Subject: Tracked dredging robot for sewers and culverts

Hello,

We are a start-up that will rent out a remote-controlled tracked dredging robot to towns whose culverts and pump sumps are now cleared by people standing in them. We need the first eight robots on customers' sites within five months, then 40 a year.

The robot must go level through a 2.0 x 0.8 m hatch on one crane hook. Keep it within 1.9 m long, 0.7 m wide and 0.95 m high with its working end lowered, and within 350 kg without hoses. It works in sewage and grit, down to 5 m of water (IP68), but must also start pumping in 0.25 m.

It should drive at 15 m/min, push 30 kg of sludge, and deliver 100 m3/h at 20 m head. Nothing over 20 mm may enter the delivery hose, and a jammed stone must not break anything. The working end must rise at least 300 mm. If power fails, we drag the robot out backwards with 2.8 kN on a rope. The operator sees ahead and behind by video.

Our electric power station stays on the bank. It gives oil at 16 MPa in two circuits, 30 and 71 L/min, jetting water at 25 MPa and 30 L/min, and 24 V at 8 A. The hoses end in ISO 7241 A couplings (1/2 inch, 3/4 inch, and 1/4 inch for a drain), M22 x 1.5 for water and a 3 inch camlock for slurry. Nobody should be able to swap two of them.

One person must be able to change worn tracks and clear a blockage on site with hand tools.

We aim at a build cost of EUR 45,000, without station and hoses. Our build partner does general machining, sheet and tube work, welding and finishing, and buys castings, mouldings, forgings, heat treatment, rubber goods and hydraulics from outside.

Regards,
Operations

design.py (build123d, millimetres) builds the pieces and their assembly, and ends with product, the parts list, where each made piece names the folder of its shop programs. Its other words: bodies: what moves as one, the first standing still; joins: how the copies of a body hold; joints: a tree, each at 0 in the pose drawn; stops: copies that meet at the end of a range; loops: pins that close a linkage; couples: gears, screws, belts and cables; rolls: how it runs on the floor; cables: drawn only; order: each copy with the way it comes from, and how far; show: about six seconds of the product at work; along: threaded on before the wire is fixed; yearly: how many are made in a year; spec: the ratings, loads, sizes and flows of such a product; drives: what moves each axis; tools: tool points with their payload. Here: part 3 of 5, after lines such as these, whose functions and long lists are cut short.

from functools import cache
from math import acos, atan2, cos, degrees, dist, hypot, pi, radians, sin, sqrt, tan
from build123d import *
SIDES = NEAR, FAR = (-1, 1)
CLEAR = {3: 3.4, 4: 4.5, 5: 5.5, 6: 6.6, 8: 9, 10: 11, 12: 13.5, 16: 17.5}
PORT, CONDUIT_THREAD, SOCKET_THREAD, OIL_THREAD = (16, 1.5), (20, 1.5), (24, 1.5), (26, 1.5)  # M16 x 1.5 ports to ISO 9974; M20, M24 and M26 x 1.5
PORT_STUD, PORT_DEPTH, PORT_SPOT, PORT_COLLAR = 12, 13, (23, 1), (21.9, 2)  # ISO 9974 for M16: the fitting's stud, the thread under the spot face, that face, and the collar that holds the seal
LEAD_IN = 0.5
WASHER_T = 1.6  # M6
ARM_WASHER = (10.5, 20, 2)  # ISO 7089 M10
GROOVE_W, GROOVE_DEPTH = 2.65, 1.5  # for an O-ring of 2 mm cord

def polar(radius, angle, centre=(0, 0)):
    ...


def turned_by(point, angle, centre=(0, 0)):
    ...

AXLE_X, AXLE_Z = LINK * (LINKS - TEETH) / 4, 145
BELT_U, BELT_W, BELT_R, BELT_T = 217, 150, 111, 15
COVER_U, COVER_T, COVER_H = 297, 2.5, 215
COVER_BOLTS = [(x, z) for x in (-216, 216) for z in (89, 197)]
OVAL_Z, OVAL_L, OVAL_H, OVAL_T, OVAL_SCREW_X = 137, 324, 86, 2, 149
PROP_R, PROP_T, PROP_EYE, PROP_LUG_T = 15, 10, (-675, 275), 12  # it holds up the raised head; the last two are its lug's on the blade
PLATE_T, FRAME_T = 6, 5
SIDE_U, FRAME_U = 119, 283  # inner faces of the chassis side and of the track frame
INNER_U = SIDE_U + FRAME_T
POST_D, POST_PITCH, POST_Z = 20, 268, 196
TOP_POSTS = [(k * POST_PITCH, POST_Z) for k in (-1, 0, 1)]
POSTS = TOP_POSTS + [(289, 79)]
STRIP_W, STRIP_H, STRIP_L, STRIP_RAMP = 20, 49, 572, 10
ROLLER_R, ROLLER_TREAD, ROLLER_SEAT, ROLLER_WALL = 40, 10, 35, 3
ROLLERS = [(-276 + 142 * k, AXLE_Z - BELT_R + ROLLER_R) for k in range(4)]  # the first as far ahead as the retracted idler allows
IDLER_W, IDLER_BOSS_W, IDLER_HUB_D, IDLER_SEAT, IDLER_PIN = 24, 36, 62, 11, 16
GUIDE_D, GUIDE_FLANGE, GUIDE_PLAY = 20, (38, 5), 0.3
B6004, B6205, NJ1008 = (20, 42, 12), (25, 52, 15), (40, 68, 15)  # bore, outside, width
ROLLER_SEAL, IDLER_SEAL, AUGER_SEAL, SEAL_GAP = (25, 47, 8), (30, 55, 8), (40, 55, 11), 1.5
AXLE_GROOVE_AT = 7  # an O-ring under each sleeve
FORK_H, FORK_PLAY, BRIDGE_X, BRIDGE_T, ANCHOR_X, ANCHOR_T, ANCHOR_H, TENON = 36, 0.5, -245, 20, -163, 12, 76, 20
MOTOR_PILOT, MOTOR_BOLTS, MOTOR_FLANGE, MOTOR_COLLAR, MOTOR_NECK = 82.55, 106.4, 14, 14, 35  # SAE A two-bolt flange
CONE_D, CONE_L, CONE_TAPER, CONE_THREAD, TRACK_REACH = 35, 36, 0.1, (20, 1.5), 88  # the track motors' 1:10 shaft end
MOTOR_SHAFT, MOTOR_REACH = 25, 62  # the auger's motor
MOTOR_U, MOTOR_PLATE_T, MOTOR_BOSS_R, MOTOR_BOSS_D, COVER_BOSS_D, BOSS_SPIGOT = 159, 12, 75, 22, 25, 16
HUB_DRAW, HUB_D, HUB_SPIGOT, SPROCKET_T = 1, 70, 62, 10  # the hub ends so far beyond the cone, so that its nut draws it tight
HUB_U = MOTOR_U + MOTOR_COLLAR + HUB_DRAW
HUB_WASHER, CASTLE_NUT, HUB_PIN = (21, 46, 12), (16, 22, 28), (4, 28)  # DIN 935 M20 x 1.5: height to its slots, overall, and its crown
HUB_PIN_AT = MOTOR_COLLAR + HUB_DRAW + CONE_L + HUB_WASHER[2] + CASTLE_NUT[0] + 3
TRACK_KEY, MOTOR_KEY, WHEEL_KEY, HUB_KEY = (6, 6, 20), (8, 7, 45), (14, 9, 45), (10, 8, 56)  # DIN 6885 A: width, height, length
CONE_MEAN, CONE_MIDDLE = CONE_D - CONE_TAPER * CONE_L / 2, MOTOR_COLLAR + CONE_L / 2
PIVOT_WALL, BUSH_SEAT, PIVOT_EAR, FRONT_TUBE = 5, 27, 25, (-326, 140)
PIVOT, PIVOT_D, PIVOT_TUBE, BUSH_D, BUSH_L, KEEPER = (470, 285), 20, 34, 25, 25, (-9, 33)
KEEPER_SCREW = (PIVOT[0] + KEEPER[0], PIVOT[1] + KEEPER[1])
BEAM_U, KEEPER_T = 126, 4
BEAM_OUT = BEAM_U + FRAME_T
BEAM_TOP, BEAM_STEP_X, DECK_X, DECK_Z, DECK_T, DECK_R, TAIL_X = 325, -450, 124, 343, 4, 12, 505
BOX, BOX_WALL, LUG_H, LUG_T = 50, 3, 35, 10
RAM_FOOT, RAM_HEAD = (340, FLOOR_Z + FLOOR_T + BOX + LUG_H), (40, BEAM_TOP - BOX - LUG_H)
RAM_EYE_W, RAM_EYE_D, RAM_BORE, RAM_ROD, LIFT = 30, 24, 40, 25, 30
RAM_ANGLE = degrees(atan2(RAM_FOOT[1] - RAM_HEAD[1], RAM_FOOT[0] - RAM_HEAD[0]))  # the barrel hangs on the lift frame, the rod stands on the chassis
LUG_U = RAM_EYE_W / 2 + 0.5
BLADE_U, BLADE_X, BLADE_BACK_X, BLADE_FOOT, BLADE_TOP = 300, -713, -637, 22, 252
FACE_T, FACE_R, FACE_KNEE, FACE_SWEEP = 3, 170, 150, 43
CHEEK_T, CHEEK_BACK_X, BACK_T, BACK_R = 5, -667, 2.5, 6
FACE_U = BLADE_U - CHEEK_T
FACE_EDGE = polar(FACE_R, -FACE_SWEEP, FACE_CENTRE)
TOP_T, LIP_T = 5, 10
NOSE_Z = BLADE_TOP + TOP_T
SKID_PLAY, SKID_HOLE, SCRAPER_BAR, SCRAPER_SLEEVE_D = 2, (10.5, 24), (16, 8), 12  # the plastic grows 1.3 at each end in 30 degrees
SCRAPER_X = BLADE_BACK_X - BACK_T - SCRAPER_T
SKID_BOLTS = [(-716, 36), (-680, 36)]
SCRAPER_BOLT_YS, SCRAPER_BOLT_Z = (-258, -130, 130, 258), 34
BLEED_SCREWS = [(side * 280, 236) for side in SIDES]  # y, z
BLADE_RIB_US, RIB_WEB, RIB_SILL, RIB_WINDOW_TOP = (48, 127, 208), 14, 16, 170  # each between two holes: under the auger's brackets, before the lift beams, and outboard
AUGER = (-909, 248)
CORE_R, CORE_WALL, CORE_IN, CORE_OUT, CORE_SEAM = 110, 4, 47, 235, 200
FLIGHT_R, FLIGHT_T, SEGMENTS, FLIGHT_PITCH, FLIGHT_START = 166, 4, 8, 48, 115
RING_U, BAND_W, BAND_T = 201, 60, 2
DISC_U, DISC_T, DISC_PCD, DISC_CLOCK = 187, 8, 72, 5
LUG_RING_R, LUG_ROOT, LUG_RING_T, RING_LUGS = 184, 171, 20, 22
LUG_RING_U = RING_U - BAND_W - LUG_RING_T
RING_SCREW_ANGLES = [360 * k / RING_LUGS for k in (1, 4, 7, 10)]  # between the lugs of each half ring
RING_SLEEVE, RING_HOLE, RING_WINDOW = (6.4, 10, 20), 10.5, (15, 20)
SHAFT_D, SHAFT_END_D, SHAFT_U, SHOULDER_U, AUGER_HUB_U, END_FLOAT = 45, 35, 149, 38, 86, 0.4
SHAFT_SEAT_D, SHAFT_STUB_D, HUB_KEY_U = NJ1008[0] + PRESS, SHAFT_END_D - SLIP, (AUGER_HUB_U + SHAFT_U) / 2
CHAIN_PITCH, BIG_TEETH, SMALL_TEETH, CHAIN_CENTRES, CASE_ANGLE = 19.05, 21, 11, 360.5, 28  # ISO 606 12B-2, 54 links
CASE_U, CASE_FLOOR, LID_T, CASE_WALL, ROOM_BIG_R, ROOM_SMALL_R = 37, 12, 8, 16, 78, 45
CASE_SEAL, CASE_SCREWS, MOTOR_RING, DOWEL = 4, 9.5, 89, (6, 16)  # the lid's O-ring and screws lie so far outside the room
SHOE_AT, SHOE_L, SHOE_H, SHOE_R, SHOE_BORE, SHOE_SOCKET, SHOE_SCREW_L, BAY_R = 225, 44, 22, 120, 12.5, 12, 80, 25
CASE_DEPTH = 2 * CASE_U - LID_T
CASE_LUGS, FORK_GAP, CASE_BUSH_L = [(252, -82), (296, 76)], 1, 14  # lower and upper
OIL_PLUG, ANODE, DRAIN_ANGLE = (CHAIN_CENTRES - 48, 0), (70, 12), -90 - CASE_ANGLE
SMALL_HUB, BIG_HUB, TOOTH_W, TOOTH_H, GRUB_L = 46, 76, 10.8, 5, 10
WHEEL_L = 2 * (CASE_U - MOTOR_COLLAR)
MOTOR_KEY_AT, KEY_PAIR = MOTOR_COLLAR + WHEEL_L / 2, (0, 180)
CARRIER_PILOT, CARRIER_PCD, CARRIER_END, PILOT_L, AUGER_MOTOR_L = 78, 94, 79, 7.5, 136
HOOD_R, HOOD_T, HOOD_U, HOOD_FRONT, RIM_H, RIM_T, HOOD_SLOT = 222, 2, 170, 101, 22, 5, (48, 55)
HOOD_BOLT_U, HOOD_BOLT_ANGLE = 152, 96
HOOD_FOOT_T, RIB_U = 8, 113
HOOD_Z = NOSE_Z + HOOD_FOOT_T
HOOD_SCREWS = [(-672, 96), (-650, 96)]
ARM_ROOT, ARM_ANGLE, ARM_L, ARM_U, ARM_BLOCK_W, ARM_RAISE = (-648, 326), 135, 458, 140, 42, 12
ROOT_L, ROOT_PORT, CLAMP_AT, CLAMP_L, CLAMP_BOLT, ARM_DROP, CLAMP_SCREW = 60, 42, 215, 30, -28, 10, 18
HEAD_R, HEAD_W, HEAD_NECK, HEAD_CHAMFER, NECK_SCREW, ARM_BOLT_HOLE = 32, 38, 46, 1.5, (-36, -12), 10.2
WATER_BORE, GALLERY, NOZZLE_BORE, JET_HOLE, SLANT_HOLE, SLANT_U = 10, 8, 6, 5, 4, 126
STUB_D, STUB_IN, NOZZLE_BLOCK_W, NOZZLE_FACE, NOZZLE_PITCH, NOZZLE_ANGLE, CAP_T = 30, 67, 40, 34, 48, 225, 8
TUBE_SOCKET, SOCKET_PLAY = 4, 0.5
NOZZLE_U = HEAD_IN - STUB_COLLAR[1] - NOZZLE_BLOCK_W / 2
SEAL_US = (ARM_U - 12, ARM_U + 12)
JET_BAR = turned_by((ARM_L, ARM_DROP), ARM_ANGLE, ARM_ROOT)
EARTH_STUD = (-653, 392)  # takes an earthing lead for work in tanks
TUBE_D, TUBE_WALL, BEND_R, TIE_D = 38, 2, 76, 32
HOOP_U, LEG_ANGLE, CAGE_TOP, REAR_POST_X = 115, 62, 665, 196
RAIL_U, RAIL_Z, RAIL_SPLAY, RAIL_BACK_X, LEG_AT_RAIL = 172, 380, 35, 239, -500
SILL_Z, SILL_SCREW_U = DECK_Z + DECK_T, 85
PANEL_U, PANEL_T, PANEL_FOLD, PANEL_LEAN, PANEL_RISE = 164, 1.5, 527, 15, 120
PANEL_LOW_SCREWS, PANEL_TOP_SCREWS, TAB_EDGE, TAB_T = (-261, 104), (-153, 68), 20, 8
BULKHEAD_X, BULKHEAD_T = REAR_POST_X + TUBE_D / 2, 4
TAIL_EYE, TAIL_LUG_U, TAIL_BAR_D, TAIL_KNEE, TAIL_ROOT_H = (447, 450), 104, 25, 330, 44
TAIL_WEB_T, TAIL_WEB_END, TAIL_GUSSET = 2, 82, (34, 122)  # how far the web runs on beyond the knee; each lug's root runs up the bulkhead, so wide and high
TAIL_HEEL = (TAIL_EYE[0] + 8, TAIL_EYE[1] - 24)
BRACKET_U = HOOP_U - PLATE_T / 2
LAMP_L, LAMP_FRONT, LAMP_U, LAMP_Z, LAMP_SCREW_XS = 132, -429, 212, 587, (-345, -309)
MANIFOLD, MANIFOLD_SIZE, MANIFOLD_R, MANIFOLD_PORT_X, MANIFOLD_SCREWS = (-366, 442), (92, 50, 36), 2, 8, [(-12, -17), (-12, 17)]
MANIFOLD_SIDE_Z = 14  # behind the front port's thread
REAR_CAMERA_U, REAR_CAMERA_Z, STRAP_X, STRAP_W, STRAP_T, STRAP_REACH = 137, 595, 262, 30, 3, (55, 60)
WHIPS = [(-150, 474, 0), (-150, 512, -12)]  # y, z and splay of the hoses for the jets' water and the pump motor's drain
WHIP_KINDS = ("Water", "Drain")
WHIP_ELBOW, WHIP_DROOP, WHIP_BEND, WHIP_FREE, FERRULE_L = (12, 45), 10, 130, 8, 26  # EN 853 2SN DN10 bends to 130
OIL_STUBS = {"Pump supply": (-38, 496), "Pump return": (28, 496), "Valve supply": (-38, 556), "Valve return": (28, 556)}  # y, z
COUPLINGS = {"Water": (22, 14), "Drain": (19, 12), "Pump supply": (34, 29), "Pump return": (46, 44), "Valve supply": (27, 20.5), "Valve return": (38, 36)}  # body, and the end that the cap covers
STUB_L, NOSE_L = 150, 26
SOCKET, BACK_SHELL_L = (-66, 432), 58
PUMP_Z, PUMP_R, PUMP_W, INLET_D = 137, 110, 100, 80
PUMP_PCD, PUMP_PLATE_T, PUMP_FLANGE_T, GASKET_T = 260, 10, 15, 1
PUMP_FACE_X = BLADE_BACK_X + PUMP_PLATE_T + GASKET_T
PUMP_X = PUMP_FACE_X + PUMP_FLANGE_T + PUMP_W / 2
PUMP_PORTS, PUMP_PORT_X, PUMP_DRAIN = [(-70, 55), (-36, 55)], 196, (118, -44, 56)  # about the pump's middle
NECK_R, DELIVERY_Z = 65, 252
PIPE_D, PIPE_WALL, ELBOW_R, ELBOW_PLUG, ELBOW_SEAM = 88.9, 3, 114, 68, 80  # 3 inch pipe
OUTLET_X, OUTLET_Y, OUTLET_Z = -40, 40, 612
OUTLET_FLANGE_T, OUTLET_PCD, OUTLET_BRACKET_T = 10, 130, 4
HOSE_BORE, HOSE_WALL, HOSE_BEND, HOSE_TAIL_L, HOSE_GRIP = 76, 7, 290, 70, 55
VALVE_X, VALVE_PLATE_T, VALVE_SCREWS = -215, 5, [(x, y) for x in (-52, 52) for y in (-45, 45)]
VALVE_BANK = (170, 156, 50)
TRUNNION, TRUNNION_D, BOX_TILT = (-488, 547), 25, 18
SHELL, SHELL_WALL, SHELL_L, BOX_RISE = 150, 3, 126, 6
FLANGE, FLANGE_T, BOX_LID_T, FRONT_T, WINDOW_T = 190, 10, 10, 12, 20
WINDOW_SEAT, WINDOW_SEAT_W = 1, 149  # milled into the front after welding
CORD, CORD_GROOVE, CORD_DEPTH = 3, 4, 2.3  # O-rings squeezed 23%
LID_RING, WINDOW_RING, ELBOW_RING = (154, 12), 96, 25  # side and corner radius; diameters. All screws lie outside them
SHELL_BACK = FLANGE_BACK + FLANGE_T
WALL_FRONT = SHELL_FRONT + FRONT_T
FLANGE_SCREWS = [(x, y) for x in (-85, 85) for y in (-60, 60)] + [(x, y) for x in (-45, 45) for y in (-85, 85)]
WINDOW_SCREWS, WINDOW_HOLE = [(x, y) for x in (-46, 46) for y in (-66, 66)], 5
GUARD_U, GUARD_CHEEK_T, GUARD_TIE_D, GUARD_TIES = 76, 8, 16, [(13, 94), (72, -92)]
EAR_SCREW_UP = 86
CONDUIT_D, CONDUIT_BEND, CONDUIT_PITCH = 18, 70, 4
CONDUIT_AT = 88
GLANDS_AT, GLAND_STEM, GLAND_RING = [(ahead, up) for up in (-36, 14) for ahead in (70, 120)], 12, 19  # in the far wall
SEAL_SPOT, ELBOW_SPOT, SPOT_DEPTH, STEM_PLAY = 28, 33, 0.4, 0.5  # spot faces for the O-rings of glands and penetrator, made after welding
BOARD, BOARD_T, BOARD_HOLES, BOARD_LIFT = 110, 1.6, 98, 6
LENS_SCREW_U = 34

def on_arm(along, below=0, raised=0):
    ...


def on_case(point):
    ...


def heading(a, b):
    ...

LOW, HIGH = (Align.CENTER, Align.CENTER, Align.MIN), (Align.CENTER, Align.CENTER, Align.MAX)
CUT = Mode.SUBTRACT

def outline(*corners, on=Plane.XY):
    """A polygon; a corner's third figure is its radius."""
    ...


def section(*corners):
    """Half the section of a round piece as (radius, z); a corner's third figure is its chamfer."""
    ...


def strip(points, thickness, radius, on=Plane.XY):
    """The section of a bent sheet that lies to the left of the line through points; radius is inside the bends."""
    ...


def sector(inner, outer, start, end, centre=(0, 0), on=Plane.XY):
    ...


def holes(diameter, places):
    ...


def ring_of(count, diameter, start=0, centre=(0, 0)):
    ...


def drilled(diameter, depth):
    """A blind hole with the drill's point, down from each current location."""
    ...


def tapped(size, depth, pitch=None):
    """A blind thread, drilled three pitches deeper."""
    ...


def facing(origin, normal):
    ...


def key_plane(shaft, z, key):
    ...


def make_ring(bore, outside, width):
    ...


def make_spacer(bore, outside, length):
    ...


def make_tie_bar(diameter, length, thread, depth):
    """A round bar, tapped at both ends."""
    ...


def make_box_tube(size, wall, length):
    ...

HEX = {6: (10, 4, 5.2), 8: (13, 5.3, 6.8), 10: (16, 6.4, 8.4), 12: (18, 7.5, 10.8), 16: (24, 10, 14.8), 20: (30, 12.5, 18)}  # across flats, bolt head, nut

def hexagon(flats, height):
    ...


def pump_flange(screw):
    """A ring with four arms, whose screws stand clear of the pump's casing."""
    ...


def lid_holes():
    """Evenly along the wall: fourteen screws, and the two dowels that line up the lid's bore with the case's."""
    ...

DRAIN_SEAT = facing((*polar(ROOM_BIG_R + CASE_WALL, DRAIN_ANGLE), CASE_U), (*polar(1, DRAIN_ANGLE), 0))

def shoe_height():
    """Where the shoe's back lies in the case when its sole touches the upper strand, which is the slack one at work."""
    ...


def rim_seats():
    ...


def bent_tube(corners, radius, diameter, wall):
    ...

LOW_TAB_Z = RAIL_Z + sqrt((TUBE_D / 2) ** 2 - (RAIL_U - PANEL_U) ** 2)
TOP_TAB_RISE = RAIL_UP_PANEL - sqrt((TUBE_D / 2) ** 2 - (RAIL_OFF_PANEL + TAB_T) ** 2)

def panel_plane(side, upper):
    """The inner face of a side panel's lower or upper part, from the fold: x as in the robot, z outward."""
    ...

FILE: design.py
def make_tail_lug():
    root, bottom = BULKHEAD_X + BULKHEAD_T, RAIL_Z + TUBE_D / 2
    with BuildPart() as part:
        with BuildSketch():
            add(outline((root, bottom), (TAIL_KNEE, bottom, 20), TAIL_HEEL, (TAIL_EYE[0] - 8, TAIL_EYE[1] + 24), (400, TAIL_EYE[1] + 22, 30), (TAIL_KNEE, bottom + 38, 40),
                        (root + TAIL_GUSSET[0], bottom + TAIL_ROOT_H, 40), (root + 6, bottom + TAIL_GUSSET[1]), (root, bottom + TAIL_GUSSET[1])))
            with Locations(TAIL_EYE):
                Circle(26)
            holes(CLEAR[10], [TAIL_EYE])
        extrude(amount=PLATE_T)
    return part.part


def make_tail_web():
    """Joins the lugs along their lower edges, for a rope that pulls aside."""
    root, knee = BULKHEAD_X + BULKHEAD_T, (TAIL_KNEE, RAIL_Z + TUBE_D / 2)
    with BuildPart() as part:
        extrude(strip([(root, knee[1]), knee, polar(TAIL_WEB_END, heading(knee, TAIL_HEEL), knee)], TAIL_WEB_T, 20 - TAIL_WEB_T), TAIL_LUG_U, both=True)
        with Locations([facing(((root + TAIL_KNEE) / 2, knee[1], y), (0, 1, 0)) for y in (-45, 45)]):
            Cylinder(30, 4 * TAIL_WEB_T, mode=CUT)
    return part.part


def make_tail_bar():
    return make_tie_bar(TAIL_BAR_D, 2 * TAIL_LUG_U, 10, 18)


def make_camera_strap():
    """About the rear camera's axis."""
    side, up = STRAP_REACH
    inner, root = REAR_CAMERA_U - 86, BULKHEAD_X + BULKHEAD_T - STRAP_X
    with BuildPart() as part:
        extrude(strip([(inner, -up), (-side, -up), (-side, up), (inner, up)], STRAP_T, 4, on=Plane.YZ), -root, both=True)
        extrude(outline((root, 4), (-STRAP_W / 2, -34, 6), (-STRAP_W / 2, -2 * side), (STRAP_W / 2, -2 * side), (STRAP_W / 2, inner, 6), (root, inner)), 2 * up, both=True, mode=Mode.INTERSECT)
        with Locations(facing((0, -side, 0), (0, 1, 0)), (0, 0, up)):
            Cylinder(CLEAR[8] / 2, 4 * STRAP_T, mode=CUT)
    return part.part


def make_rear_camera():
    side, up = STRAP_REACH
    with BuildPart() as part:
        with BuildSketch(Plane.XY):
            add(outline((-36, 0), (-36, 40), (-28, 50), (18, 50), (18, 54), (26, 54), (26, 51), (74, 51), (74, 60), (82, 60), (82, 63, 1), (100, 63, 3), (100, 50), (95, 50), (95, 0)))
        revolve(axis=Axis.X)
        for way, reach in (((0, -1, 0), side), ((0, 0, 1), up)):
            with Locations(facing(Vector(way) * reach, way)):
                Cylinder(9, 14, align=HIGH)
                Cylinder(4, 12, align=HIGH, mode=CUT)
        with Locations(facing((-36, -24, 0), (-1, 0, 0))):
            Cylinder(9, 12, align=LOW)
        with Locations([facing((100, *at), (1, 0, 0)) for at in ring_of(6, 110, 30)]):
            add(make_ring(3, 7, 4))  # the heads of the bezel's screws
    return part.part

def make_lamp():
    """Along +z from the bezel's face; its foot looks along +x."""
    foot = LAMP_U - BRACKET_U - PLATE_T
    with BuildPart() as part:
        revolve(section((0, 8), (53, 8), (53, 0), (72, 0, 3), (72, 44, 2), (57, 44), (57, LAMP_L, 4), (40, LAMP_L), (40, LAMP_L + 6, 2), (22, LAMP_L + 6), (22, LAMP_L + 2), (0, LAMP_L + 2)), Axis.Z)
        with PolarLocations(0, 24):
            with Locations(Plane.XZ.offset(-2.5).location):
                add(Solid.extrude(outline((55, 43), (69, 43), (69, LAMP_L - 18, 14), (55, LAMP_L - 2)).face(), (0, 0, 5)))
        with PolarLocations(72, 24, 7.5):
            with Locations((0, 0, 30)):
                Box(3, 2.4, 30, mode=CUT)
        with Locations((foot, 0, sum(LAMP_SCREW_XS) / 2 - LAMP_FRONT)):
            Box(foot - 50, 22, 56, align=(Align.MAX, Align.CENTER, Align.CENTER))
        with Locations([facing((foot, 0, x - LAMP_FRONT), (1, 0, 0)) for x in LAMP_SCREW_XS]):
            Cylinder(4, 16, align=HIGH, mode=CUT)
        with Locations((0, 0, LAMP_L + 2)):
            Cylinder(8, 14, align=LOW)
        with Locations([facing((0, side * 70, 22), (0, side, 0)) for side in SIDES]):
            Cylinder(6, 9, align=LOW)
        with Locations([facing((0, side * 66, 54), (0, side, 0)) for side in SIDES]):
            Cylinder(4, 13, align=LOW)
        with Locations([(*at, LAMP_L) for at in ring_of(6, 94)]):
            add(make_ring(3, 7, 4))  # the heads of the back cover's screws
    return part.part


def make_lamp_glass():
    with BuildPart() as part:
        with BuildSketch(Plane.XZ):
            with BuildLine():
                Polyline((0, -2), (0, 8), (47, 8), (47, 5))
                RadiusArc((0, -2), (47, 5), -161)
            make_face()
        revolve(axis=Axis.Z)
    return part.part


def manifold_ports():
    """The spot faces of the front, lower and upper port."""
    _, height, depth = MANIFOLD_SIZE
    seats = [Pos(MANIFOLD_PORT_X, 0, depth)] + [Pos(MANIFOLD_PORT_X, side * height / 2, MANIFOLD_SIDE_Z) * Rot(-90 * side, 0, 0) for side in SIDES]
    return [at * Pos(0, 0, -PORT_SPOT[1]) for at in seats]


def make_water_manifold():
    length, height, depth = MANIFOLD_SIZE
    front, *sides = manifold_ports()
    with BuildPart() as part:
        with BuildSketch():
            RectangleRounded(length, height, MANIFOLD_R)
            holes(CLEAR[6], MANIFOLD_SCREWS)
        extrude(amount=depth)
        with Locations(front, *sides):
            Cylinder(PORT_SPOT[0] / 2, PORT_SPOT[1], align=LOW, mode=CUT)
            tapped(PORT[0], PORT_DEPTH, PORT[1])
        with Locations(front):
            drilled(WATER_BORE, depth - MANIFOLD_SIDE_Z + 2)
        with Locations(sides):
            Cylinder(GALLERY / 2, height / 2, align=HIGH, mode=CUT)
    return part.part


WHIP_START = Pos(0, 0, WHIP_ELBOW[0]) * Rot(WHIP_ELBOW[1], 0, 0) * Pos(0, 0, 9)  # in the bulkhead union's frame
DROOP_PLANE = Plane(origin=(0, 0, 0), x_dir=(0, 0, 1), z_dir=(-1, 0, 0)).location


def ferrule(z):
    """A crimp sleeve from z up, that a hose fills."""
    with Locations((0, 0, z)):
        add(make_spacer(18, 22, FERRULE_L))


def make_bulkhead_union():
    """Its outlet is turned toward -y."""
    rise, angle = WHIP_ELBOW
    with BuildPart() as part:
        add(hexagon(22, 6))
        Cylinder(PORT[0] / 2, 20, align=HIGH)
        Cylinder(4, 40, mode=CUT)
        add(DROOP_PLANE * bent_tube([(6, 0), (rise, 0), polar(7, -angle, (rise, 0))], 12, 18, 5))
        with Locations(WHIP_START):
            ferrule(0)
            add(Pos(0, 0, -2) * make_ring(8, 21, 2))
    return part.part


def whip_path():
    straight = FERRULE_L + WHIP_FREE + WHIP_BEND * tan(radians(WHIP_DROOP / 2))
    return [(0, 0), (straight, 0), polar(straight, -WHIP_DROOP, (straight, 0))]


def make_tail_hose():
    return bent_tube(whip_path(), WHIP_BEND, 18, 4)


def coupling_length(kind):
    return (STUB_L if kind in OIL_STUBS else 12) + NOSE_L


def make_coupling(kind):
    """No two are alike in size and gender, so that each hose of the tether fits only its own."""
    body, nose = COUPLINGS[kind]
    end = coupling_length(kind)
    with BuildPart() as part:
        if kind in OIL_STUBS:
            Cylinder(OIL_THREAD[0] / 2, 24, align=HIGH)
            add(hexagon(32, 10))
            Cylinder(11, STUB_L, align=LOW)
            with Locations((0, 0, STUB_L - 30)):
                add(hexagon(body, 30))
        else:
            ferrule(-FERRULE_L)
            Cylinder(10.5, 2, align=LOW)
            with Locations((0, 0, 2)):
                add(hexagon(body, 10))
        revolve(section((0, end - NOSE_L), (nose / 2, end - NOSE_L), (nose / 2, end, 1), (0, end)), Axis.Z)
        Cylinder(7.5 if kind in OIL_STUBS else 4, 2 * end, mode=CUT)
    return part.part


def cap_radius(kind):
    return max(COUPLINGS[kind][1] / 2 + 4, 14)


def make_dust_cap(kind):
    bore, rim, end = COUPLINGS[kind][1] / 2 - 0.3, cap_radius(kind), coupling_length(kind)
    with BuildPart() as part:
        revolve(section((bore, end - 22), (rim - 1.5, end - 22, 1), (rim - 1.5, end - 17), (rim, end - 15), (rim, end + 7, 4), (0, end + 7), (0, end), (bore, end)), Axis.Z)
    return part.part


def make_tether_socket():
    """Its barrel goes through the bulkhead from the front, and takes the nut and the plug's locking sleeve."""
    with BuildPart() as part:
        add(hexagon(30, 7))
        revolve(section((0, -18), (10, -18), (10, -32), (SOCKET_THREAD[0] / 2, -32, 1), (SOCKET_THREAD[0] / 2, 0), (0, 0)), Axis.Z)
    return part.part


def make_socket_back_shell():
    """Moulded over the contacts and the lead's jacket."""
    with BuildPart() as part:
        revolve(section((0, 7), (14, 7), (14, 34), (8, BACK_SHELL_L, 1), (0, BACK_SHELL_L)), Axis.Z)
    return part.part


# Pump and valves
def make_hose_tail():
    """The hose's clamp sits behind the bead."""
    r = HOSE_BORE / 2
    with BuildPart() as part:
        revolve(section((r - 4, 0), (r, 0), (r, HOSE_TAIL_L - 12), (r + 0.8, HOSE_TAIL_L - 11), (r + 0.8, HOSE_TAIL_L - 7), (r - 2, HOSE_TAIL_L), (r - 4, HOSE_TAIL_L)), Axis.Z)
    return part.part


def make_pump():
    """About the shaft, which runs along x. The volute ends in a neck that turns to the tail."""
    front, half, rise = PUMP_FACE_X - PUMP_X, PUMP_W / 2, DELIVERY_Z - PUMP_Z
    neck, bend = Plane.XY.offset(rise - NECK_R), Axis((NECK_R, 0, rise - NECK_R), (0, 1, 0))
    bore = HOSE_BORE / 2 - 4
    with BuildPart() as part:
        revolve(outline((-half, 0), (-half, PUMP_R, 30), (half, PUMP_R, 30), (half, 62), (62, 62), (62, 48), (112, 48), (112, 58), (126, 58), (126, 44), (200, 44, 6), (200, 0)), Axis.X)
        extrude(Plane.YZ.offset(front) * pump_flange(CLEAR[10]), PUMP_FLANGE_T)
        with BuildSketch(neck):
            with Locations((0, OUTLET_Y)):
                Circle(bore + 8)
        revolve(axis=bend, revolution_arc=90)
        with Locations(facing((NECK_R, OUTLET_Y, rise), (1, 0, 0))):
            add(make_hose_tail())
        with Locations((168, -44, 44)):
            Box(36, 88, 56)
        with Locations([facing((PUMP_PORT_X - 10, *at), (1, 0, 0)) for at in PUMP_PORTS]):
            Cylinder(13, 10, align=LOW)  # G3/4
        with Locations(PUMP_DRAIN):
            Cylinder(7.5, 30, align=HIGH)  # G1/4
        revolve(outline((front, 0), (front, INLET_D / 2), (8 - half, INLET_D / 2), (8 - half, PUMP_R - 8, 22), (half - 8, PUMP_R - 8, 22), (half - 8, 15.05), (85, 15.05), (85, 22), (95.2, 22), (95.2, 15.05),
                        (110.2, 15.05), (110.2, 0)), Axis.X, mode=CUT)
        with BuildSketch(neck):
            with Locations((0, OUTLET_Y)):
                Circle(bore)
        revolve(axis=bend, revolution_arc=90, mode=CUT)
    return part.part


def make_impeller():
    with BuildPart() as part:
        revolve(section((0, 0), (14, 6), (24, 30), (88, 30), (88, 40), (15, 40), (15, 85.1), (21.9, 85.1), (21.9, 95.1), (15, 95.1), (15, 110), (0, 110)), Axis.Z)
        with BuildSketch(Plane.XY.offset(30)):
            with PolarLocations(0, 4):
                add(sector(58, 66, -25, 62, (22, -38)))
            Circle(88, mode=Mode.INTERSECT)
        extrude(amount=-68)
    return part.part


def delivery_path():
    free = HOSE_TAIL_L - HOSE_GRIP
    return [(PUMP_X + NECK_R + free, DELIVERY_Z), (OUTLET_X, DELIVERY_Z), (OUTLET_X, OUTLET_Z - free)]


def make_delivery_hose():
    return bent_tube(delivery_path(), HOSE_BEND, HOSE_BORE + 2 * HOSE_WALL, HOSE_WALL)


def make_hose_clamp():
    bore = HOSE_BORE + 2 * HOSE_WALL
    with BuildPart() as part:
        add(make_ring(bore, bore + 1.6, 20))
        with Locations(facing((0, bore / 2 + 4.4, 10), (1, 0, 0))):
            Cylinder(4, 30)
    return part.part


def make_outlet_flange():
    """The elbow is welded on it, the hose tail below."""
    with BuildPart() as part:
        with BuildSketch():
            RectangleRounded(110, 110, 8)
            Circle(HOSE_BORE / 2 - 4, mode=CUT)
            holes(8, ring_of(4, OUTLET_PCD, 45))
        extrude(amount=OUTLET_FLANGE_T)
    return part.part


def make_outlet_bracket():
    """Hangs under the cage's hoops."""
    u, top, floor = HOOP_U + OUTLET_BRACKET_T / 2, CAGE_TOP - TUBE_D / 2, OUTLET_Z - OUTLET_BRACKET_T
    with BuildPart() as part:
        extrude(strip([(-u, top), (-u, floor), (u, floor), (u, top)], OUTLET_BRACKET_T, 5, on=Plane.YZ), 60, both=True)
        with BuildSketch(Plane.XY.offset(floor)):
            with Locations((0, OUTLET_Y)):
                Circle(HOSE_BORE / 2 + 8)
                with Locations(*ring_of(4, OUTLET_PCD, 45)):
                    Circle(CLEAR[8] / 2)
            with Locations((0, -60)):
                RectangleRounded(76, 66, 16)
        extrude(amount=OUTLET_BRACKET_T, mode=CUT)
    return part.part


def make_elbow():
    """Two pressed halves, with a seam along each side and a band seam before the adapter."""
    bend = Axis((ELBOW_R, 0, 0), (0, 1, 0))
    with BuildPart() as part:
        with BuildSketch():
            Circle(PIPE_D / 2)
            with Locations([(0, side * (PIPE_D / 2 - 0.8)) for side in SIDES]):
                Circle(2)
            Circle(PIPE_D / 2 - PIPE_WALL, mode=CUT)
        revolve(axis=bend, revolution_arc=90)
        add(make_ring(PIPE_D - 2, PIPE_D + 3, 3).rotate(bend, ELBOW_SEAM))
        across, up = polar(ELBOW_R + PIPE_D / 2 - 1.5, 180 - ELBOW_PLUG)
        with Locations(facing((ELBOW_R + across, 0, up), (across, 0, up))):
            Cylinder(9, 4, align=LOW)
            add(hexagon(13, 10))
    return part.part


def make_hose_adapter():  # 3 inch camlock adapter, A-A-59326
    r = PIPE_D / 2
    with BuildPart() as part:
        revolve(section((38, 0), (r, 0), (r, 8), (49, 8, 1), (49, 18, 1), (r + 1, 18), (r + 1, 38), (51, 38, 1), (51, 46, 1), (45.7, 46), (45.7, 60), (41.5, 64), (41.5, 70), (45.7, 74), (45.7, 88, 2), (38, 88)), Axis.Z)
    return part.part


def make_valve_bank():
    with BuildPart() as part:
        Box(*VALVE_BANK, align=HIGH)
        with Locations((0, 0, -VALVE_BANK[2])):
            with GridLocations(42, 44, 4, 2):
                Cylinder(18, 48, align=HIGH)
        with Locations(*VALVE_SCREWS):
            Cylinder(4, 16, align=HIGH, mode=CUT)
    return part.part


# Camera box. Its plates are drawn as seen from the front.
def make_box_shell():
    entries = [(CONDUIT_THREAD, ELBOW_SPOT, NEAR, CONDUIT_AT, 0)] + [(PORT, SEAL_SPOT, FAR, *at) for at in GLANDS_AT]
    with BuildPart() as part:
        add(make_box_tube(SHELL, SHELL_WALL, SHELL_L))
        for size, spot, side, ahead, up in entries:
            with Locations(facing((-side * SHELL / 2, up, ahead - SHELL_BACK), (-side, 0, 0))):
                Cylinder(spot / 2, SPOT_DEPTH, align=HIGH, mode=CUT)
                Cylinder((size[0] + STEM_PLAY) / 2, SHELL_WALL, align=HIGH, mode=CUT)
    return part.part


def lid_ring(beyond=0):
    with BuildSketch() as sketch:
        RectangleRounded(LID_RING[0] + 2 * beyond, LID_RING[0] + 2 * beyond, LID_RING[1] + beyond)
    return sketch.sketch


def make_box_flange():
    with BuildPart() as part:
        with BuildSketch():
            RectangleRounded(FLANGE, FLANGE, 6)
            RectangleRounded(SHELL - 2 * SHELL_WALL, SHELL - 2 * SHELL_WALL, SHELL_WALL, mode=CUT)
            holes(6, FLANGE_SCREWS)
        extrude(amount=FLANGE_T)
    return part.part


def board_holes():
    return [(x * BOARD_HOLES / 2, y * BOARD_HOLES / 2) for x in SIDES for y in SIDES]


def make_box_lid():
    with BuildPart() as part:
        with BuildSketch():
            RectangleRounded(FLANGE, FLANGE, 6)
            holes(CLEAR[6], FLANGE_SCREWS)
        extrude(amount=BOX_LID_T)
        with Locations([(*at, BOX_LID_T) for at in board_holes()]):
            tapped(3, 6)
        with BuildSketch(Plane.XY.offset(BOX_LID_T)):
            add(lid_ring(CORD_GROOVE / 2))
            add(lid_ring(-CORD_GROOVE / 2), mode=CUT)
        extrude(amount=-CORD_DEPTH, mode=CUT)
    return part.part


def make_box_front():
    """The window's screws end blind in it."""
    with BuildPart() as part:
        with BuildSketch():
            RectangleRounded(2 * (GUARD_U + GUARD_CHEEK_T), SHELL + 10, 3)
            Circle(22, mode=CUT)
        extrude(amount=FRONT_T)
        with Locations((0, 0, FRONT_T)):
            Box(WINDOW_SEAT_W, 2 * SHELL, WINDOW_SEAT, align=HIGH, mode=CUT)
        with Locations([(*at, FRONT_T - WINDOW_SEAT) for at in WINDOW_SCREWS]):
            tapped(4, 6)
        with Locations([(*at, FRONT_T - WINDOW_SEAT) for at in ring_of(2, 2 * LENS_SCREW_U)]):
            Cylinder(2, FRONT_T, align=HIGH, mode=CUT)
    return part.part


def make_window():
    """The water presses it on its O-ring; its screws, on nylon washers, are only nipped to 0.4 N m."""
    with BuildPart() as part:
        with BuildSketch():
            RectangleRounded(2 * GUARD_U - 4, SHELL + 6, 3)
            holes(WINDOW_HOLE, WINDOW_SCREWS)
        extrude(amount=WINDOW_T)
        add(make_ring(WINDOW_RING - CORD_GROOVE, WINDOW_RING + CORD_GROOVE, CORD_DEPTH), mode=CUT)
    return part.part


EAR_SEAT = facing((0, EAR_SCREW_UP, GUARD_CHEEK_T / 2), (-1, 0, 0))


def make_guard_cheek():
    """x counts forward from the box's front wall, y up from its middle. The screw behind its ear only blanks a hole"""
    (ear_x, ear_y), (toe_x, toe_y) = GUARD_TIES
    with BuildPart() as part:
        with BuildSketch():
            add(outline((0, -106, 3), (toe_x + 12, toe_y - 10, 6), (toe_x + 12, toe_y + 10, 6), (2 * ear_x + 2, -80, 8), (2 * ear_x, ear_y + ear_x, 12.5), (0, ear_y + ear_x, 12.5)))
            holes(CLEAR[8], GUARD_TIES)
        extrude(amount=GUARD_CHEEK_T)
        with Locations(EAR_SEAT):
            tapped(4, 7)
    return part.part


def make_guard_tie():
    return make_tie_bar(GUARD_TIE_D, 2 * GUARD_U, 8, 16)


def make_trunnion_bar():
    return make_tie_bar(TRUNNION_D, 2 * BRACKET_U, 10, 21)


def make_front_camera():
    with BuildPart() as part:
        with BuildSketch():
            RectangleRounded(2 * LENS_SCREW_U + 14, 50, 4)
            holes(CLEAR[4], ring_of(2, 2 * LENS_SCREW_U))
        extrude(amount=-5)
        Box(46, 46, 44, align=HIGH)
        Cylinder(17, FRONT_T - WINDOW_SEAT - 1, align=LOW)
    return part.part


def make_board():
    with BuildPart() as part:
        with BuildSketch():
            Rectangle(BOARD, BOARD)
            holes(3.2, board_holes())
        extrude(amount=BOARD_T)
    return part.part


def make_conduit_elbow():
    """The tether lead's penetrator: potted solid round the bared cores, with an O-ring under its flange. Its outlet looks along +x, and holds the conduit, which is only a chafe guard and floods."""
    with BuildPart() as part:
        revolve(section((0, -9), (10, -9, LEAD_IN), (10, 0), (15.5, 0), (15.5, 5, 1), (11, 5), (11, 18), (0, 18)), Axis.Z)
        add(make_ring(ELBOW_RING - GROOVE_W, ELBOW_RING + GROOVE_W, GROOVE_DEPTH), mode=CUT)
        with Locations((0, 0, 18)):
            Sphere(11.5)
        with Locations(facing((0, 0, 18), (1, 0, 0))):
            Cylinder(11, 24, align=LOW)
            with Locations((0, 0, 16)):
                Cylinder(CONDUIT_D / 2, 8, align=LOW, mode=CUT)
            with Locations((0, 0, 16 + 0.6 * CONDUIT_PITCH)):  # the claw ring that drops in behind the conduit's first rib
                Cylinder(CONDUIT_D / 2, 0.35 * CONDUIT_PITCH, align=LOW)
                Cone(CONDUIT_D / 2 - 0.5, CONDUIT_D / 2 - 0.05, 0.35 * CONDUIT_PITCH, align=LOW, mode=CUT)
    return part.part


def make_conduit(corners):
    with BuildPart() as part:
        with BuildLine() as path:
            FilletPolyline(*corners, radius=CONDUIT_BEND)
        run = path.wire()
        with BuildSketch(Plane(origin=run @ 0, z_dir=run % 0)):
            Circle(CONDUIT_D / 2 - 1.2)
            Circle(CONDUIT_D / 2 - 2.4, mode=CUT)
        sweep(path=run)
        with Locations([facing(run @ (s / run.length), run % (s / run.length)) for s in range(0, int(run.length) - CONDUIT_PITCH, CONDUIT_PITCH)]):
            add(make_ring(CONDUIT_D - 3.6, CONDUIT_D, 0.6 * CONDUIT_PITCH))
    return part.part


def make_gland():
    """Its O-ring lies in a groove under the hexagon."""
    with BuildPart() as part:
        add(hexagon(24, 5))
        revolve(section((0, -GLAND_STEM), (PORT[0] / 2, -GLAND_STEM, LEAD_IN), (PORT[0] / 2, 7), (0, 7)), Axis.Z)
        with Locations((0, 0, 7)):
            add(hexagon(20, 11))
        revolve(section((0, 18), (9.5, 18), (6, 23), (0, 23)), Axis.Z)
        add(make_ring(GLAND_RING - GROOVE_W, GLAND_RING + GROOVE_W, GROOVE_DEPTH), mode=CUT)
        Cylinder(3.5, 60, mode=CUT)
    return part.part


# Places
def upright(y, at=(0, 0), turn=0):
    """For a plate drawn in x and z: its back lies at y, and it grows toward the viewer."""
    return Plane(origin=(at[0], y, at[1]), x_dir=(1, 0, 0), z_dir=(0, -1, 0)).location * Rot(0, 0, turn)


def both_plates(u, thickness, at=(0, 0), turn=0):
    return [upright(-u, at, turn), upright(u + thickness, at, turn)]


def outward(side, u, at, turn=0):
    """z points away from the middle plane; turn is seen from the viewer on both sides."""
    return Plane(origin=(at[0], side * u, at[1]), x_dir=(1, 0, 0), z_dir=(0, side, 0)).location * Rot(0, 0, -side * turn)


FLIP = Rot(180, 0, 0)


def both(u, *places, turn=0):
    return [outward(side, u, at, turn) for side in SIDES for at in places]


def both_inward(u, *places, turn=0):
    return [at * FLIP for at in both(u, *places, turn=turn)]


def lengthwise(x, y=0, z=0):
    """z points to the tail, x along the robot's y."""
    return Pos(x, y, z) * Plane.YZ.location


def wheel_pair(seat, *places):
    """Both ends of a wheel in a track, looking away from its middle."""
    return [at * end * Pos(0, 0, seat) for at in both(BELT_U, *places) for end in (Pos(), FLIP)]


def key_on(shaft_place, shaft, z, key):
    return shaft_place * key_plane(shaft, z, key).location


def along_case(y, at=(0, 0), turn=0):
    return upright(y, AUGER, CASE_ANGLE) * Pos(*at) * Rot(0, 0, turn)


def on_box(ahead, across=0, up=0):
    """z looks forward out of the camera box, x toward the viewer."""
    tilt = radians(BOX_TILT)
    return Plane(origin=(TRUNNION[0], 0, TRUNNION[1]), x_dir=(0, -1, 0), z_dir=(-cos(tilt), 0, sin(tilt))).location * Pos(across, up + BOX_RISE, ahead)


def whip(y, z, splay):
    """The place of a drooping hose's bulkhead union."""
    return lengthwise(BULKHEAD_X + BULKHEAD_T, y, z) * Rot(0, 0, splay)


def flight(side):
    """The segments of one turn; the two hands sweep toward the middle."""
    tilt = degrees(atan2(FLIGHT_PITCH, pi * (CORE_R + FLIGHT_R)))
    return [outward(side, FLIGHT_START - FLIGHT_PITCH * k / SEGMENTS, AUGER, 90 - 360 * k / SEGMENTS) * Rot(-side * tilt, 0, 0) * Pos(0, 0, -FLIGHT_T / 2) for k in range(SEGMENTS)]


def on_curve(radius, size):
    """How far from a shell's axis a nut inside it comes to rest."""
    return sqrt(radius ** 2 - (HEX[size][0] / 2) ** 2)


def panel_screws(side):
    lower = [panel_plane(side, False).location * Pos(x, -side * (LOW_TAB_Z + TAB_EDGE - PANEL_FOLD)) * Rot(0, 0, 90 + 90 * side) for x in PANEL_LOW_SCREWS]
    return lower + [panel_plane(side, True).location * Pos(x, -side * (TOP_TAB_RISE - TAB_EDGE)) * Rot(0, 0, 90 - 90 * side) for x in PANEL_TOP_SCREWS]


SPROCKET, IDLER = (AXLE_X, AXLE_Z), (-AXLE_X, AXLE_Z)
OVAL_SCREWS = [(side * OVAL_SCREW_X, OVAL_Z) for side in SIDES]
MOTOR_BOSSES = ring_of(4, 2 * MOTOR_BOSS_R, 45, SPROCKET)
TRACK_MOTORS = [outward(side, MOTOR_U, SPROCKET, 90 + 90 * side) for side in SIDES]
TRACK_SHAFTS = both(MOTOR_U, SPROCKET, turn=90)
AUGER_MOTOR_PLACE = along_case(CASE_U, (CHAIN_CENTRES, 0), 90)
SHAFT_PLACE = upright(0, AUGER, DISC_CLOCK)
SMALL_WHEEL = AUGER_MOTOR_PLACE * Pos(0, 0, CASE_U)
LID_SCREWS, LID_DOWELS = lid_holes()
SHOE_SCREW = along_case(0) * facing((SHOE_AT, 0, 0), (0, 1, 0))
LUG_RINGS = [outward(side, LUG_RING_U, AUGER, CORE_SEAM + half) for side in SIDES for half in (0, 180)]
RING_SCREWS = [at * facing((0, 0, LUG_RING_T / 2), (*polar(1, angle), 0)) for at in LUG_RINGS for angle in RING_SCREW_ANGLES]
HOOD_BOLTS = [upright(side * HOOD_BOLT_U, AUGER, HOOD_BOLT_ANGLE) * Rot(0, 90, 0) for side in SIDES]
RAM_PLACE = Plane(origin=(RAM_HEAD[0], 0, RAM_HEAD[1]), x_dir=(sin(radians(RAM_ANGLE)), 0, -cos(radians(RAM_ANGLE))), z_dir=(cos(radians(RAM_ANGLE)), 0, sin(radians(RAM_ANGLE)))).location
NOZZLES = [upright(side * NOZZLE_U, JET_BAR, NOZZLE_ANGLE) for side in SIDES]
TURBO_NOZZLES, FAN_NOZZLES = ([at * facing((NOZZLE_FACE, y, 0), (1, 0, 0)) for at in NOZZLES] for y in (0, NOZZLE_PITCH))
LAMPS = [Plane(origin=(LAMP_FRONT, side * LAMP_U, LAMP_Z), x_dir=(0, -side, 0), z_dir=(1, 0, 0)).location for side in SIDES]
MANIFOLD_PLACE = upright(-BRACKET_U - PLATE_T, MANIFOLD)
FRONT_PORT, LOWER_PORT, UPPER_PORT = (MANIFOLD_PLACE * at for at in manifold_ports())
REAR_CAMERA_PLACE = Pos(STRAP_X, -REAR_CAMERA_U, REAR_CAMERA_Z)
OUTLET = Pos(OUTLET_X, OUTLET_Y, OUTLET_Z)
WHIP_HOSES = [whip(*at) * WHIP_START * DROOP_PLANE for at in WHIPS]
TAIL_ENDS = ({kind: at * facing((*whip_path()[-1], 0), (*polar(1, -WHIP_DROOP), 0)) for kind, at in zip(WHIP_KINDS, WHIP_HOSES)}
             | {kind: lengthwise(BULKHEAD_X + BULKHEAD_T, *at) for kind, at in OIL_STUBS.items()})
GUARD_CHEEKS = [on_box(WALL_FRONT, across) * Rot(0, -90, 0) for across in (GUARD_U + GUARD_CHEEK_T, -GUARD_U)]
COVER_OUT, FRAME_OUT, ARM_OUT = COVER_U + COVER_T, FRAME_U + FRAME_T, ARM_U + ARM_BLOCK_W / 2
CONDUIT_ELBOW = on_box(CONDUIT_AT, SHELL / 2 - SPOT_DEPTH) * Plane(origin=(0, 0, 0), x_dir=(0, -1, 0), z_dir=(1, 0, 0)).location
CONDUIT_RUN = [tuple((CONDUIT_ELBOW * Pos(along, 0, 18)).position) for along in (16, 140)] + [(-585, -82, 345), (-455, -82, 345)]
CLAMP_PLACE = on_arm(CLAMP_AT, CLAMP_BOLT)
GLANDS = [on_box(ahead, SPOT_DEPTH - SHELL / 2, up) * Rot(0, -90, 0) for ahead, up in GLANDS_AT]
IN_SHELL = Pos(0, 0, SPOT_DEPTH - SHELL_WALL) * FLIP

PLACES = {
    "Chassis side": both_plates(SIDE_U, FRAME_T),
    "Chassis floor": [upright(0)],
    "Chassis cross tube": [upright(SIDE_U, at) for at in ((RAM_FOOT[0], RAM_FOOT[1] - LUG_H - BOX / 2), FRONT_TUBE)],
    "Chassis strut": [upright(SIDE_U, MOTOR_BOSSES[1])],
    "Ram lug": both_plates(LUG_U, LUG_T, RAM_FOOT) + both_plates(LUG_U, LUG_T, RAM_HEAD, 180),
    "Pivot tube": [upright(INNER_U, PIVOT)],
    "Pivot bush": both(INNER_U, PIVOT),
    "Track belt": [upright(side * BELT_U, (0, AXLE_Z)) for side in SIDES],
    "Track frame": both_plates(FRAME_U, FRAME_T),
    "Frame post": both(INNER_U, *POSTS),
    "Post screw": both_inward(SIDE_U, *POSTS) + both(FRAME_OUT, *POSTS),
    "Slide strip": [Pos(0, side * BELT_U, POST_Z + POST_D / 2) for side in SIDES],
    "Strip screw": [Pos(x, side * BELT_U, z + POST_D / 2 + STRIP_H - 1) for side in SIDES for x, z in TOP_POSTS],
    "Roller": both(BELT_U, *ROLLERS),
    "Roller axle": both(INNER_U, *ROLLERS),
    "Roller sleeve": both(BELT_U + ROLLER_SEAT + B6004[2], *ROLLERS),
    "Roller O-ring": both(FRAME_U - AXLE_GROOVE_AT, *ROLLERS),
    "Roller spacer": both(BELT_U - ROLLER_SEAT, *ROLLERS),
    "Roller bearing inner": wheel_pair(ROLLER_SEAT, *ROLLERS),
    "Roller bearing outer": wheel_pair(ROLLER_SEAT, *ROLLERS),
    "Roller seal": wheel_pair(ROLLER_SEAT + B6004[2] + SEAL_GAP, *ROLLERS),
    "Axle bolt": both_inward(SIDE_U, *ROLLERS) + both(FRAME_OUT, *ROLLERS),
    "Idler": both(BELT_U, IDLER),
    "Idler hub": both(BELT_U, IDLER),
    "Idler circlip": both(BELT_U + IDLER_BOSS_W / 2, IDLER),
    "Idler axle": both(INNER_U + FORK_PLAY + FRAME_T, IDLER),
    "Guide screw": both(FRAME_U - FORK_PLAY, IDLER),
    "Guide bush": both_inward(INNER_U + FORK_PLAY, IDLER),
    "Guide bolt": both_inward(SIDE_U - GUIDE_PLAY - GUIDE_FLANGE[1], IDLER),
    "Idler sleeve": both(BELT_U + IDLER_SEAT + B6205[2], IDLER),
    "Idler O-ring": both(FRAME_U - FORK_PLAY - FRAME_T - AXLE_GROOVE_AT, IDLER),
    "Idler spacer": both(BELT_U - IDLER_SEAT, IDLER),
    "Idler bearing inner": wheel_pair(IDLER_SEAT, IDLER),
    "Idler bearing outer": wheel_pair(IDLER_SEAT, IDLER),
    "Idler seal": wheel_pair(IDLER_SEAT + B6205[2] + SEAL_GAP, IDLER),
    "Fork cheek": [outward(side, u, IDLER) for side in SIDES for u in (INNER_U + FORK_PLAY, FRAME_U - FORK_PLAY - FRAME_T)],
    "Fork bridge": [lengthwise(BRIDGE_X - BRIDGE_T, side * BELT_U, AXLE_Z) * Rot(0, 0, 90 - 90 * side) for side in SIDES],
    "Tension anchor": [lengthwise(ANCHOR_X - ANCHOR_T, side * BELT_U, AXLE_Z) * Rot(0, 0, 90 - 90 * side) for side in SIDES],
    "Tension screw": [lengthwise(ANCHOR_X + FORK_PLAY, side * BELT_U, AXLE_Z) for side in SIDES],
    "Thrust nut": [lengthwise(ANCHOR_X - ANCHOR_T, side * BELT_U, AXLE_Z) * FLIP for side in SIDES],
    "Tension lock nut": [lengthwise(BRIDGE_X, side * BELT_U, AXLE_Z) for side in SIDES],
    "Track motor": TRACK_MOTORS,
    "Track motor shaft": TRACK_SHAFTS,
    "Motor plate": both(MOTOR_U, SPROCKET),
    "Motor boss": both(INNER_U, *MOTOR_BOSSES),
    "Motor plate screw": both(MOTOR_U + MOTOR_PLATE_T, *MOTOR_BOSSES),
    "Track motor screw": both_inward(MOTOR_U - MOTOR_FLANGE, *ring_of(2, MOTOR_BOLTS, 0, SPROCKET)),
    "Track key": [key_on(at, CONE_MEAN, CONE_MIDDLE, TRACK_KEY) for at in TRACK_SHAFTS],
    "Sprocket": both(BELT_U - SPROCKET_T / 2, SPROCKET),
    "Sprocket hub": both(HUB_U, SPROCKET, turn=90),
    "Hub washer": both(HUB_U + CONE_L, SPROCKET),

    "Hub nut": both(HUB_U + CONE_L + HUB_WASHER[2], SPROCKET, turn=90),
    "Hub pin": [at * facing((0, -HUB_PIN[1] / 2, HUB_PIN_AT), (0, 1, 0)) for at in TRACK_SHAFTS],
    "End washer": [outward(NEAR, LUG_U + LUG_T + 0.4, at) for at in (RAM_FOOT, RAM_HEAD)],
    "End screw": [outward(NEAR, LUG_U + LUG_T + 0.4 + KEEPER_T, at) for at in (RAM_FOOT, RAM_HEAD)],
    "Track cover": both_plates(COVER_U, COVER_T),
    "Cover boss": both(FRAME_OUT, *COVER_BOLTS),
    "Cover washer": both(COVER_OUT, *COVER_BOLTS[::2]),
    "Cover bolt": both(COVER_OUT + 2.5, *COVER_BOLTS[::2]),
    "Prop": both(COVER_OUT, COVER_BOLTS[3]),
    "Prop washer": both(COVER_OUT + PROP_T, *COVER_BOLTS[1::2]),
    "Prop bolt": both(COVER_OUT + PROP_T + 2.5, *COVER_BOLTS[1::2]),
    "Oval plate": both(COVER_OUT, (0, OVAL_Z)),
    "Oval screw": both(COVER_OUT + OVAL_T, *OVAL_SCREWS),
    "Oval nut": both_inward(COVER_U, *OVAL_SCREWS),
    "Lift cylinder": [RAM_PLACE],
    "Lift cylinder rod": [RAM_PLACE],
    "Lift cylinder bush": [upright(RAM_EYE_W / 2, at) for at in (RAM_HEAD, RAM_FOOT)],
    "Ram pin": [upright(LUG_U + LUG_T, at) for at in (RAM_FOOT, RAM_HEAD)],
    "Pivot shaft": [upright(BEAM_OUT, PIVOT)],
    "Keeper": both_plates(BEAM_OUT, KEEPER_T, PIVOT),
    "Pivot screw": both(BEAM_OUT + KEEPER_T, PIVOT),
    "Keeper screw": both(BEAM_OUT + KEEPER_T, KEEPER_SCREW),
    "Weld nut": (both_inward(BEAM_U, KEEPER_SCREW) + [Pos(REAR_POST_X, side * SILL_SCREW_U, DECK_Z) * FLIP for side in SIDES]
                 + [Pos(x, side * u, BLADE_TOP) * FLIP for side in SIDES for x, u in HOOD_SCREWS]),
    "Lift beam": both_plates(BEAM_U, FRAME_T),
    "Deck": [upright(0)],
    "Lift cross tube": [upright(BEAM_U, (RAM_HEAD[0], BEAM_TOP - BOX / 2))],
    "Blade face": [upright(0)],
    "Blade cheek": both_plates(FACE_U, CHEEK_T),
    "Blade lip": [lengthwise(FACE_EDGE[0] - LIP_T, 0, BLADE_FOOT)],
    "Blade back": [Pos()],
    "Blade top": [Pos(0, 0, BLADE_TOP)],
    "Blade rib": [at for u in BLADE_RIB_US for at in both_plates(u, FACE_T)],
    "Bleed nut": [lengthwise(BLADE_BACK_X - BACK_T, *at) * FLIP for at in BLEED_SCREWS],
    "Bleed screw": [lengthwise(BLADE_BACK_X, *at) for at in BLEED_SCREWS],
    "Pump plate": [lengthwise(BLADE_BACK_X, 0, PUMP_Z)],
    "Foot pad": [Pos(0, side * HOOP_U, NOSE_Z) for side in SIDES],
    "Prop lug": both_plates(BLADE_U + 1 - PROP_LUG_T, PROP_LUG_T),
    "Case bracket": both_plates(CASE_U + FORK_GAP, PLATE_T),
    "Lower case bush": both(CASE_U, on_case(CASE_LUGS[0])),
    "Case bush": both(CASE_U, on_case(CASE_LUGS[1])),
    "Skid": [upright(0)],
    "Skid bolt": both(BLADE_U, *SKID_BOLTS),
    "Scraper": [lengthwise(SCRAPER_X)],
    "Scraper sleeve": [lengthwise(SCRAPER_X, y, SCRAPER_BOLT_Z) for y in SCRAPER_BOLT_YS],
    "Scraper bar": [lengthwise(SCRAPER_X - SCRAPER_BAR[1], 0, SCRAPER_BOLT_Z)],
    "Scraper bolt": [lengthwise(BLADE_BACK_X, y, SCRAPER_BOLT_Z) for y in SCRAPER_BOLT_YS],
    "Chain case": [along_case(CASE_U)],
    "Case O-ring": [along_case(CASE_U - CASE_DEPTH + GROOVE_DEPTH - 1)],
    "Lid dowel": [along_case(DOWEL[1] - CASE_U, at) for at in LID_DOWELS],
    "Drain plug": [along_case(CASE_U) * DRAIN_SEAT],
    "Chain shoe": [along_case((LID_T - CASE_FLOOR) / 2, (SHOE_AT, shoe_height()))],
    "Shoe screw": [SHOE_SCREW * Pos(0, 0, shoe_height() - SHOE_SOCKET + SHOE_SCREW_L)],
    "Shoe nut": [SHOE_SCREW * Pos(0, 0, ROOM_BIG_R + CASE_WALL)],
    "Case lid": [along_case(LID_T - CASE_U)],
    "Lid screw": [along_case(-CASE_U, at) for at in LID_SCREWS],
    "Oil plug": [along_case(-CASE_U, OIL_PLUG)],
    "Anode": [along_case(-CASE_U, (CHAIN_CENTRES, 0))],
    "Anode screw": [along_case(-CASE_U - ANODE[1] / 2, (CHAIN_CENTRES, 0))],
    "Lower case bolt": [along_case(-CASE_U - CASE_BUSH_L, CASE_LUGS[0])],
    "Lower case nut": [along_case(CASE_U + CASE_BUSH_L, CASE_LUGS[0]) * FLIP],
    "Case bolt": [along_case(-CASE_U - CASE_BUSH_L, CASE_LUGS[1])],
    "Case nut": [along_case(CASE_U + CASE_BUSH_L, CASE_LUGS[1]) * FLIP],
    "Auger motor": [AUGER_MOTOR_PLACE],
    "Auger motor shaft": [AUGER_MOTOR_PLACE],
    "Motor O-ring": [AUGER_MOTOR_PLACE * Pos(0, 0, GROOVE_DEPTH - 1)],
    "Motor key": [key_on(AUGER_MOTOR_PLACE, MOTOR_SHAFT, MOTOR_KEY_AT, MOTOR_KEY)],
    "Auger motor screw": [AUGER_MOTOR_PLACE * Pos(*at, -MOTOR_FLANGE) * FLIP for at in ring_of(2, MOTOR_BOLTS)],
    "Small chain wheel": [SMALL_WHEEL],
    "Big chain wheel": [SHAFT_PLACE],
    "Wheel set screw": [SMALL_WHEEL * facing((0, MOTOR_SHAFT / 2 + GRUB_L, 0), (0, 1, 0))],
    "Wheel key": [key_on(SHAFT_PLACE * Rot(0, 0, turn), SHAFT_D, 0, WHEEL_KEY) for turn in KEY_PAIR],
    "Wheel spacer": both(WHEEL_L / 2, AUGER),
    "Chain": [along_case(0)],
    "Auger shaft": [SHAFT_PLACE],
    "Carrier O-ring": both(CASE_U - PILOT_L / 2, AUGER),
    "Bearing carrier": both(CASE_U, AUGER, turn=CASE_ANGLE),
    "Carrier screw": both(CASE_U + 8, *ring_of(4, CARRIER_PCD, 45 + CASE_ANGLE, AUGER)),
    "Auger bearing inner": both(SHOULDER_U, AUGER),
    "Auger bearing outer": both(SHOULDER_U, AUGER),
    "Auger seal": both(CARRIER_END - AUGER_SEAL[2] - 2, AUGER),
    "Auger hub": both(AUGER_HUB_U, AUGER, turn=DISC_CLOCK),
    "Hub key": [key_on(SHAFT_PLACE * Rot(0, 0, turn), SHAFT_END_D, -side * HUB_KEY_U, HUB_KEY) for side in SIDES for turn in KEY_PAIR],
    "Auger core": both(CORE_IN, AUGER, turn=CORE_SEAM),
    "Auger disc": both(DISC_U, AUGER, turn=DISC_CLOCK),
    "Flight segment": [at for side in SIDES for at in flight(side) + [outward(side, RING_U, AUGER, 360 * (k + 0.5) / SEGMENTS + 3) for k in range(SEGMENTS)]],
    "Band ferrule": both(RING_U, AUGER),
    "Auger band": both(RING_U - BAND_W, AUGER, turn=180),
    "Lug ring": LUG_RINGS,
    "Ring sleeve": [at * Pos(0, 0, CORE_R) for at in RING_SCREWS],
    "Ring washer": [at * Pos(0, 0, CORE_R + RING_SLEEVE[2]) for at in RING_SCREWS],
    "Ring screw": [at * Pos(0, 0, CORE_R + RING_SLEEVE[2] + WASHER_T) for at in RING_SCREWS],
    "Ring nut": [at * Pos(0, 0, on_curve(CORE_R - CORE_WALL, 6)) * FLIP for at in RING_SCREWS],
    "Disc bolt": both(DISC_U + DISC_T, *ring_of(6, DISC_PCD, DISC_CLOCK, AUGER)),
    "Centre cap": both(DISC_U + DISC_T, AUGER),
    "Centre screw": both(DISC_U + DISC_T + 6, AUGER),
    "Hood": [upright(0, AUGER)],
    "Hood rim": both_plates(HOOD_U, RIM_T, AUGER),
    "Hood lip": [upright(0, AUGER, HOOD_FRONT - 90) * Pos(0, HOOD_R) * Rot(0, -90, 0)],
    "Hood foot": [Pos(0, 0, HOOD_Z) * FLIP, Pos(0, 0, NOSE_Z)],
    "Hood rib": both_plates(RIB_U, PLATE_T),
    "Hood screw": [Pos(x, side * u, HOOD_Z) for side in SIDES for x, u in HOOD_SCREWS],
    "Hood bolt": [at * Pos(0, 0, HOOD_R) for at in HOOD_BOLTS],
    "Hood nut": [at * Pos(0, 0, on_curve(HOOD_R - HOOD_T, 8)) * FLIP for at in HOOD_BOLTS],
    "Earth screw": both(RIB_U + PLATE_T, EARTH_STUD),
    "Earth nut": both_inward(RIB_U, EARTH_STUD),
    "Arm root": both_inward(ARM_U, ARM_ROOT, turn=ARM_ANGLE),
    "Lower arm tube": [upright(side * ARM_U, on_arm(ROOT_L - TUBE_SOCKET), ARM_ANGLE) * Rot(0, 90, 0) for side in SIDES],
    "Arm clamp": [upright(side * ARM_U, on_arm(CLAMP_AT), ARM_ANGLE) for side in SIDES],
    "Upper arm tube": [upright(side * ARM_U, on_arm(CLAMP_AT + CLAMP_L / 2 - TUBE_SOCKET, ARM_DROP), ARM_ANGLE) * Rot(0, 90, 0) for side in SIDES],
    "Arm head": [upright(side * ARM_U, JET_BAR, ARM_ANGLE) for side in SIDES],
    "Arm washer": both(ARM_OUT, ARM_ROOT, CLAMP_PLACE),
    "Arm bolt": both(ARM_OUT + ARM_WASHER[2], ARM_ROOT, CLAMP_PLACE),
    "Slot washer": both_inward(RIB_U, CLAMP_PLACE),  # bridges the rib's slot under the clamp's nut
    "Arm nut": [outward(side, u, at) * FLIP for side in SIDES for u, at in ((RIB_U, ARM_ROOT), (RIB_U - ARM_WASHER[2], CLAMP_PLACE))],
    "Clamp screw": both(ARM_OUT, on_arm(CLAMP_AT, CLAMP_SCREW)) + both(ARM_U + HEAD_W / 2, turned_by(NECK_SCREW, ARM_ANGLE, JET_BAR)),
    "Rim screw": [upright(side * ARM_U, JET_BAR, ARM_ANGLE) * at for side in SIDES for at in rim_seats()],
    "Water union": both_inward(ARM_U - ARM_BLOCK_W / 2, on_arm(ROOT_PORT)) + [LOWER_PORT],
    "Jet stub": both(0, JET_BAR, turn=NOZZLE_ANGLE),
    "Swivel O-ring": [outward(side, u, JET_BAR) for side in SIDES for u in SEAL_US],
    "Head cap": both(ARM_U + HEAD_W / 2, JET_BAR),
    "Head screw": both(ARM_U + HEAD_W / 2 + CAP_T, JET_BAR),
    "Nozzle block": NOZZLES,
    "Gallery plug": both_inward(STUB_IN, JET_BAR),
    "Block plug": [at * facing((0, NOZZLE_PITCH + 20, 0), (0, 1, 0)) for at in NOZZLES],
    "Turbo nozzle stem": TURBO_NOZZLES,
    "Turbo nozzle": TURBO_NOZZLES,
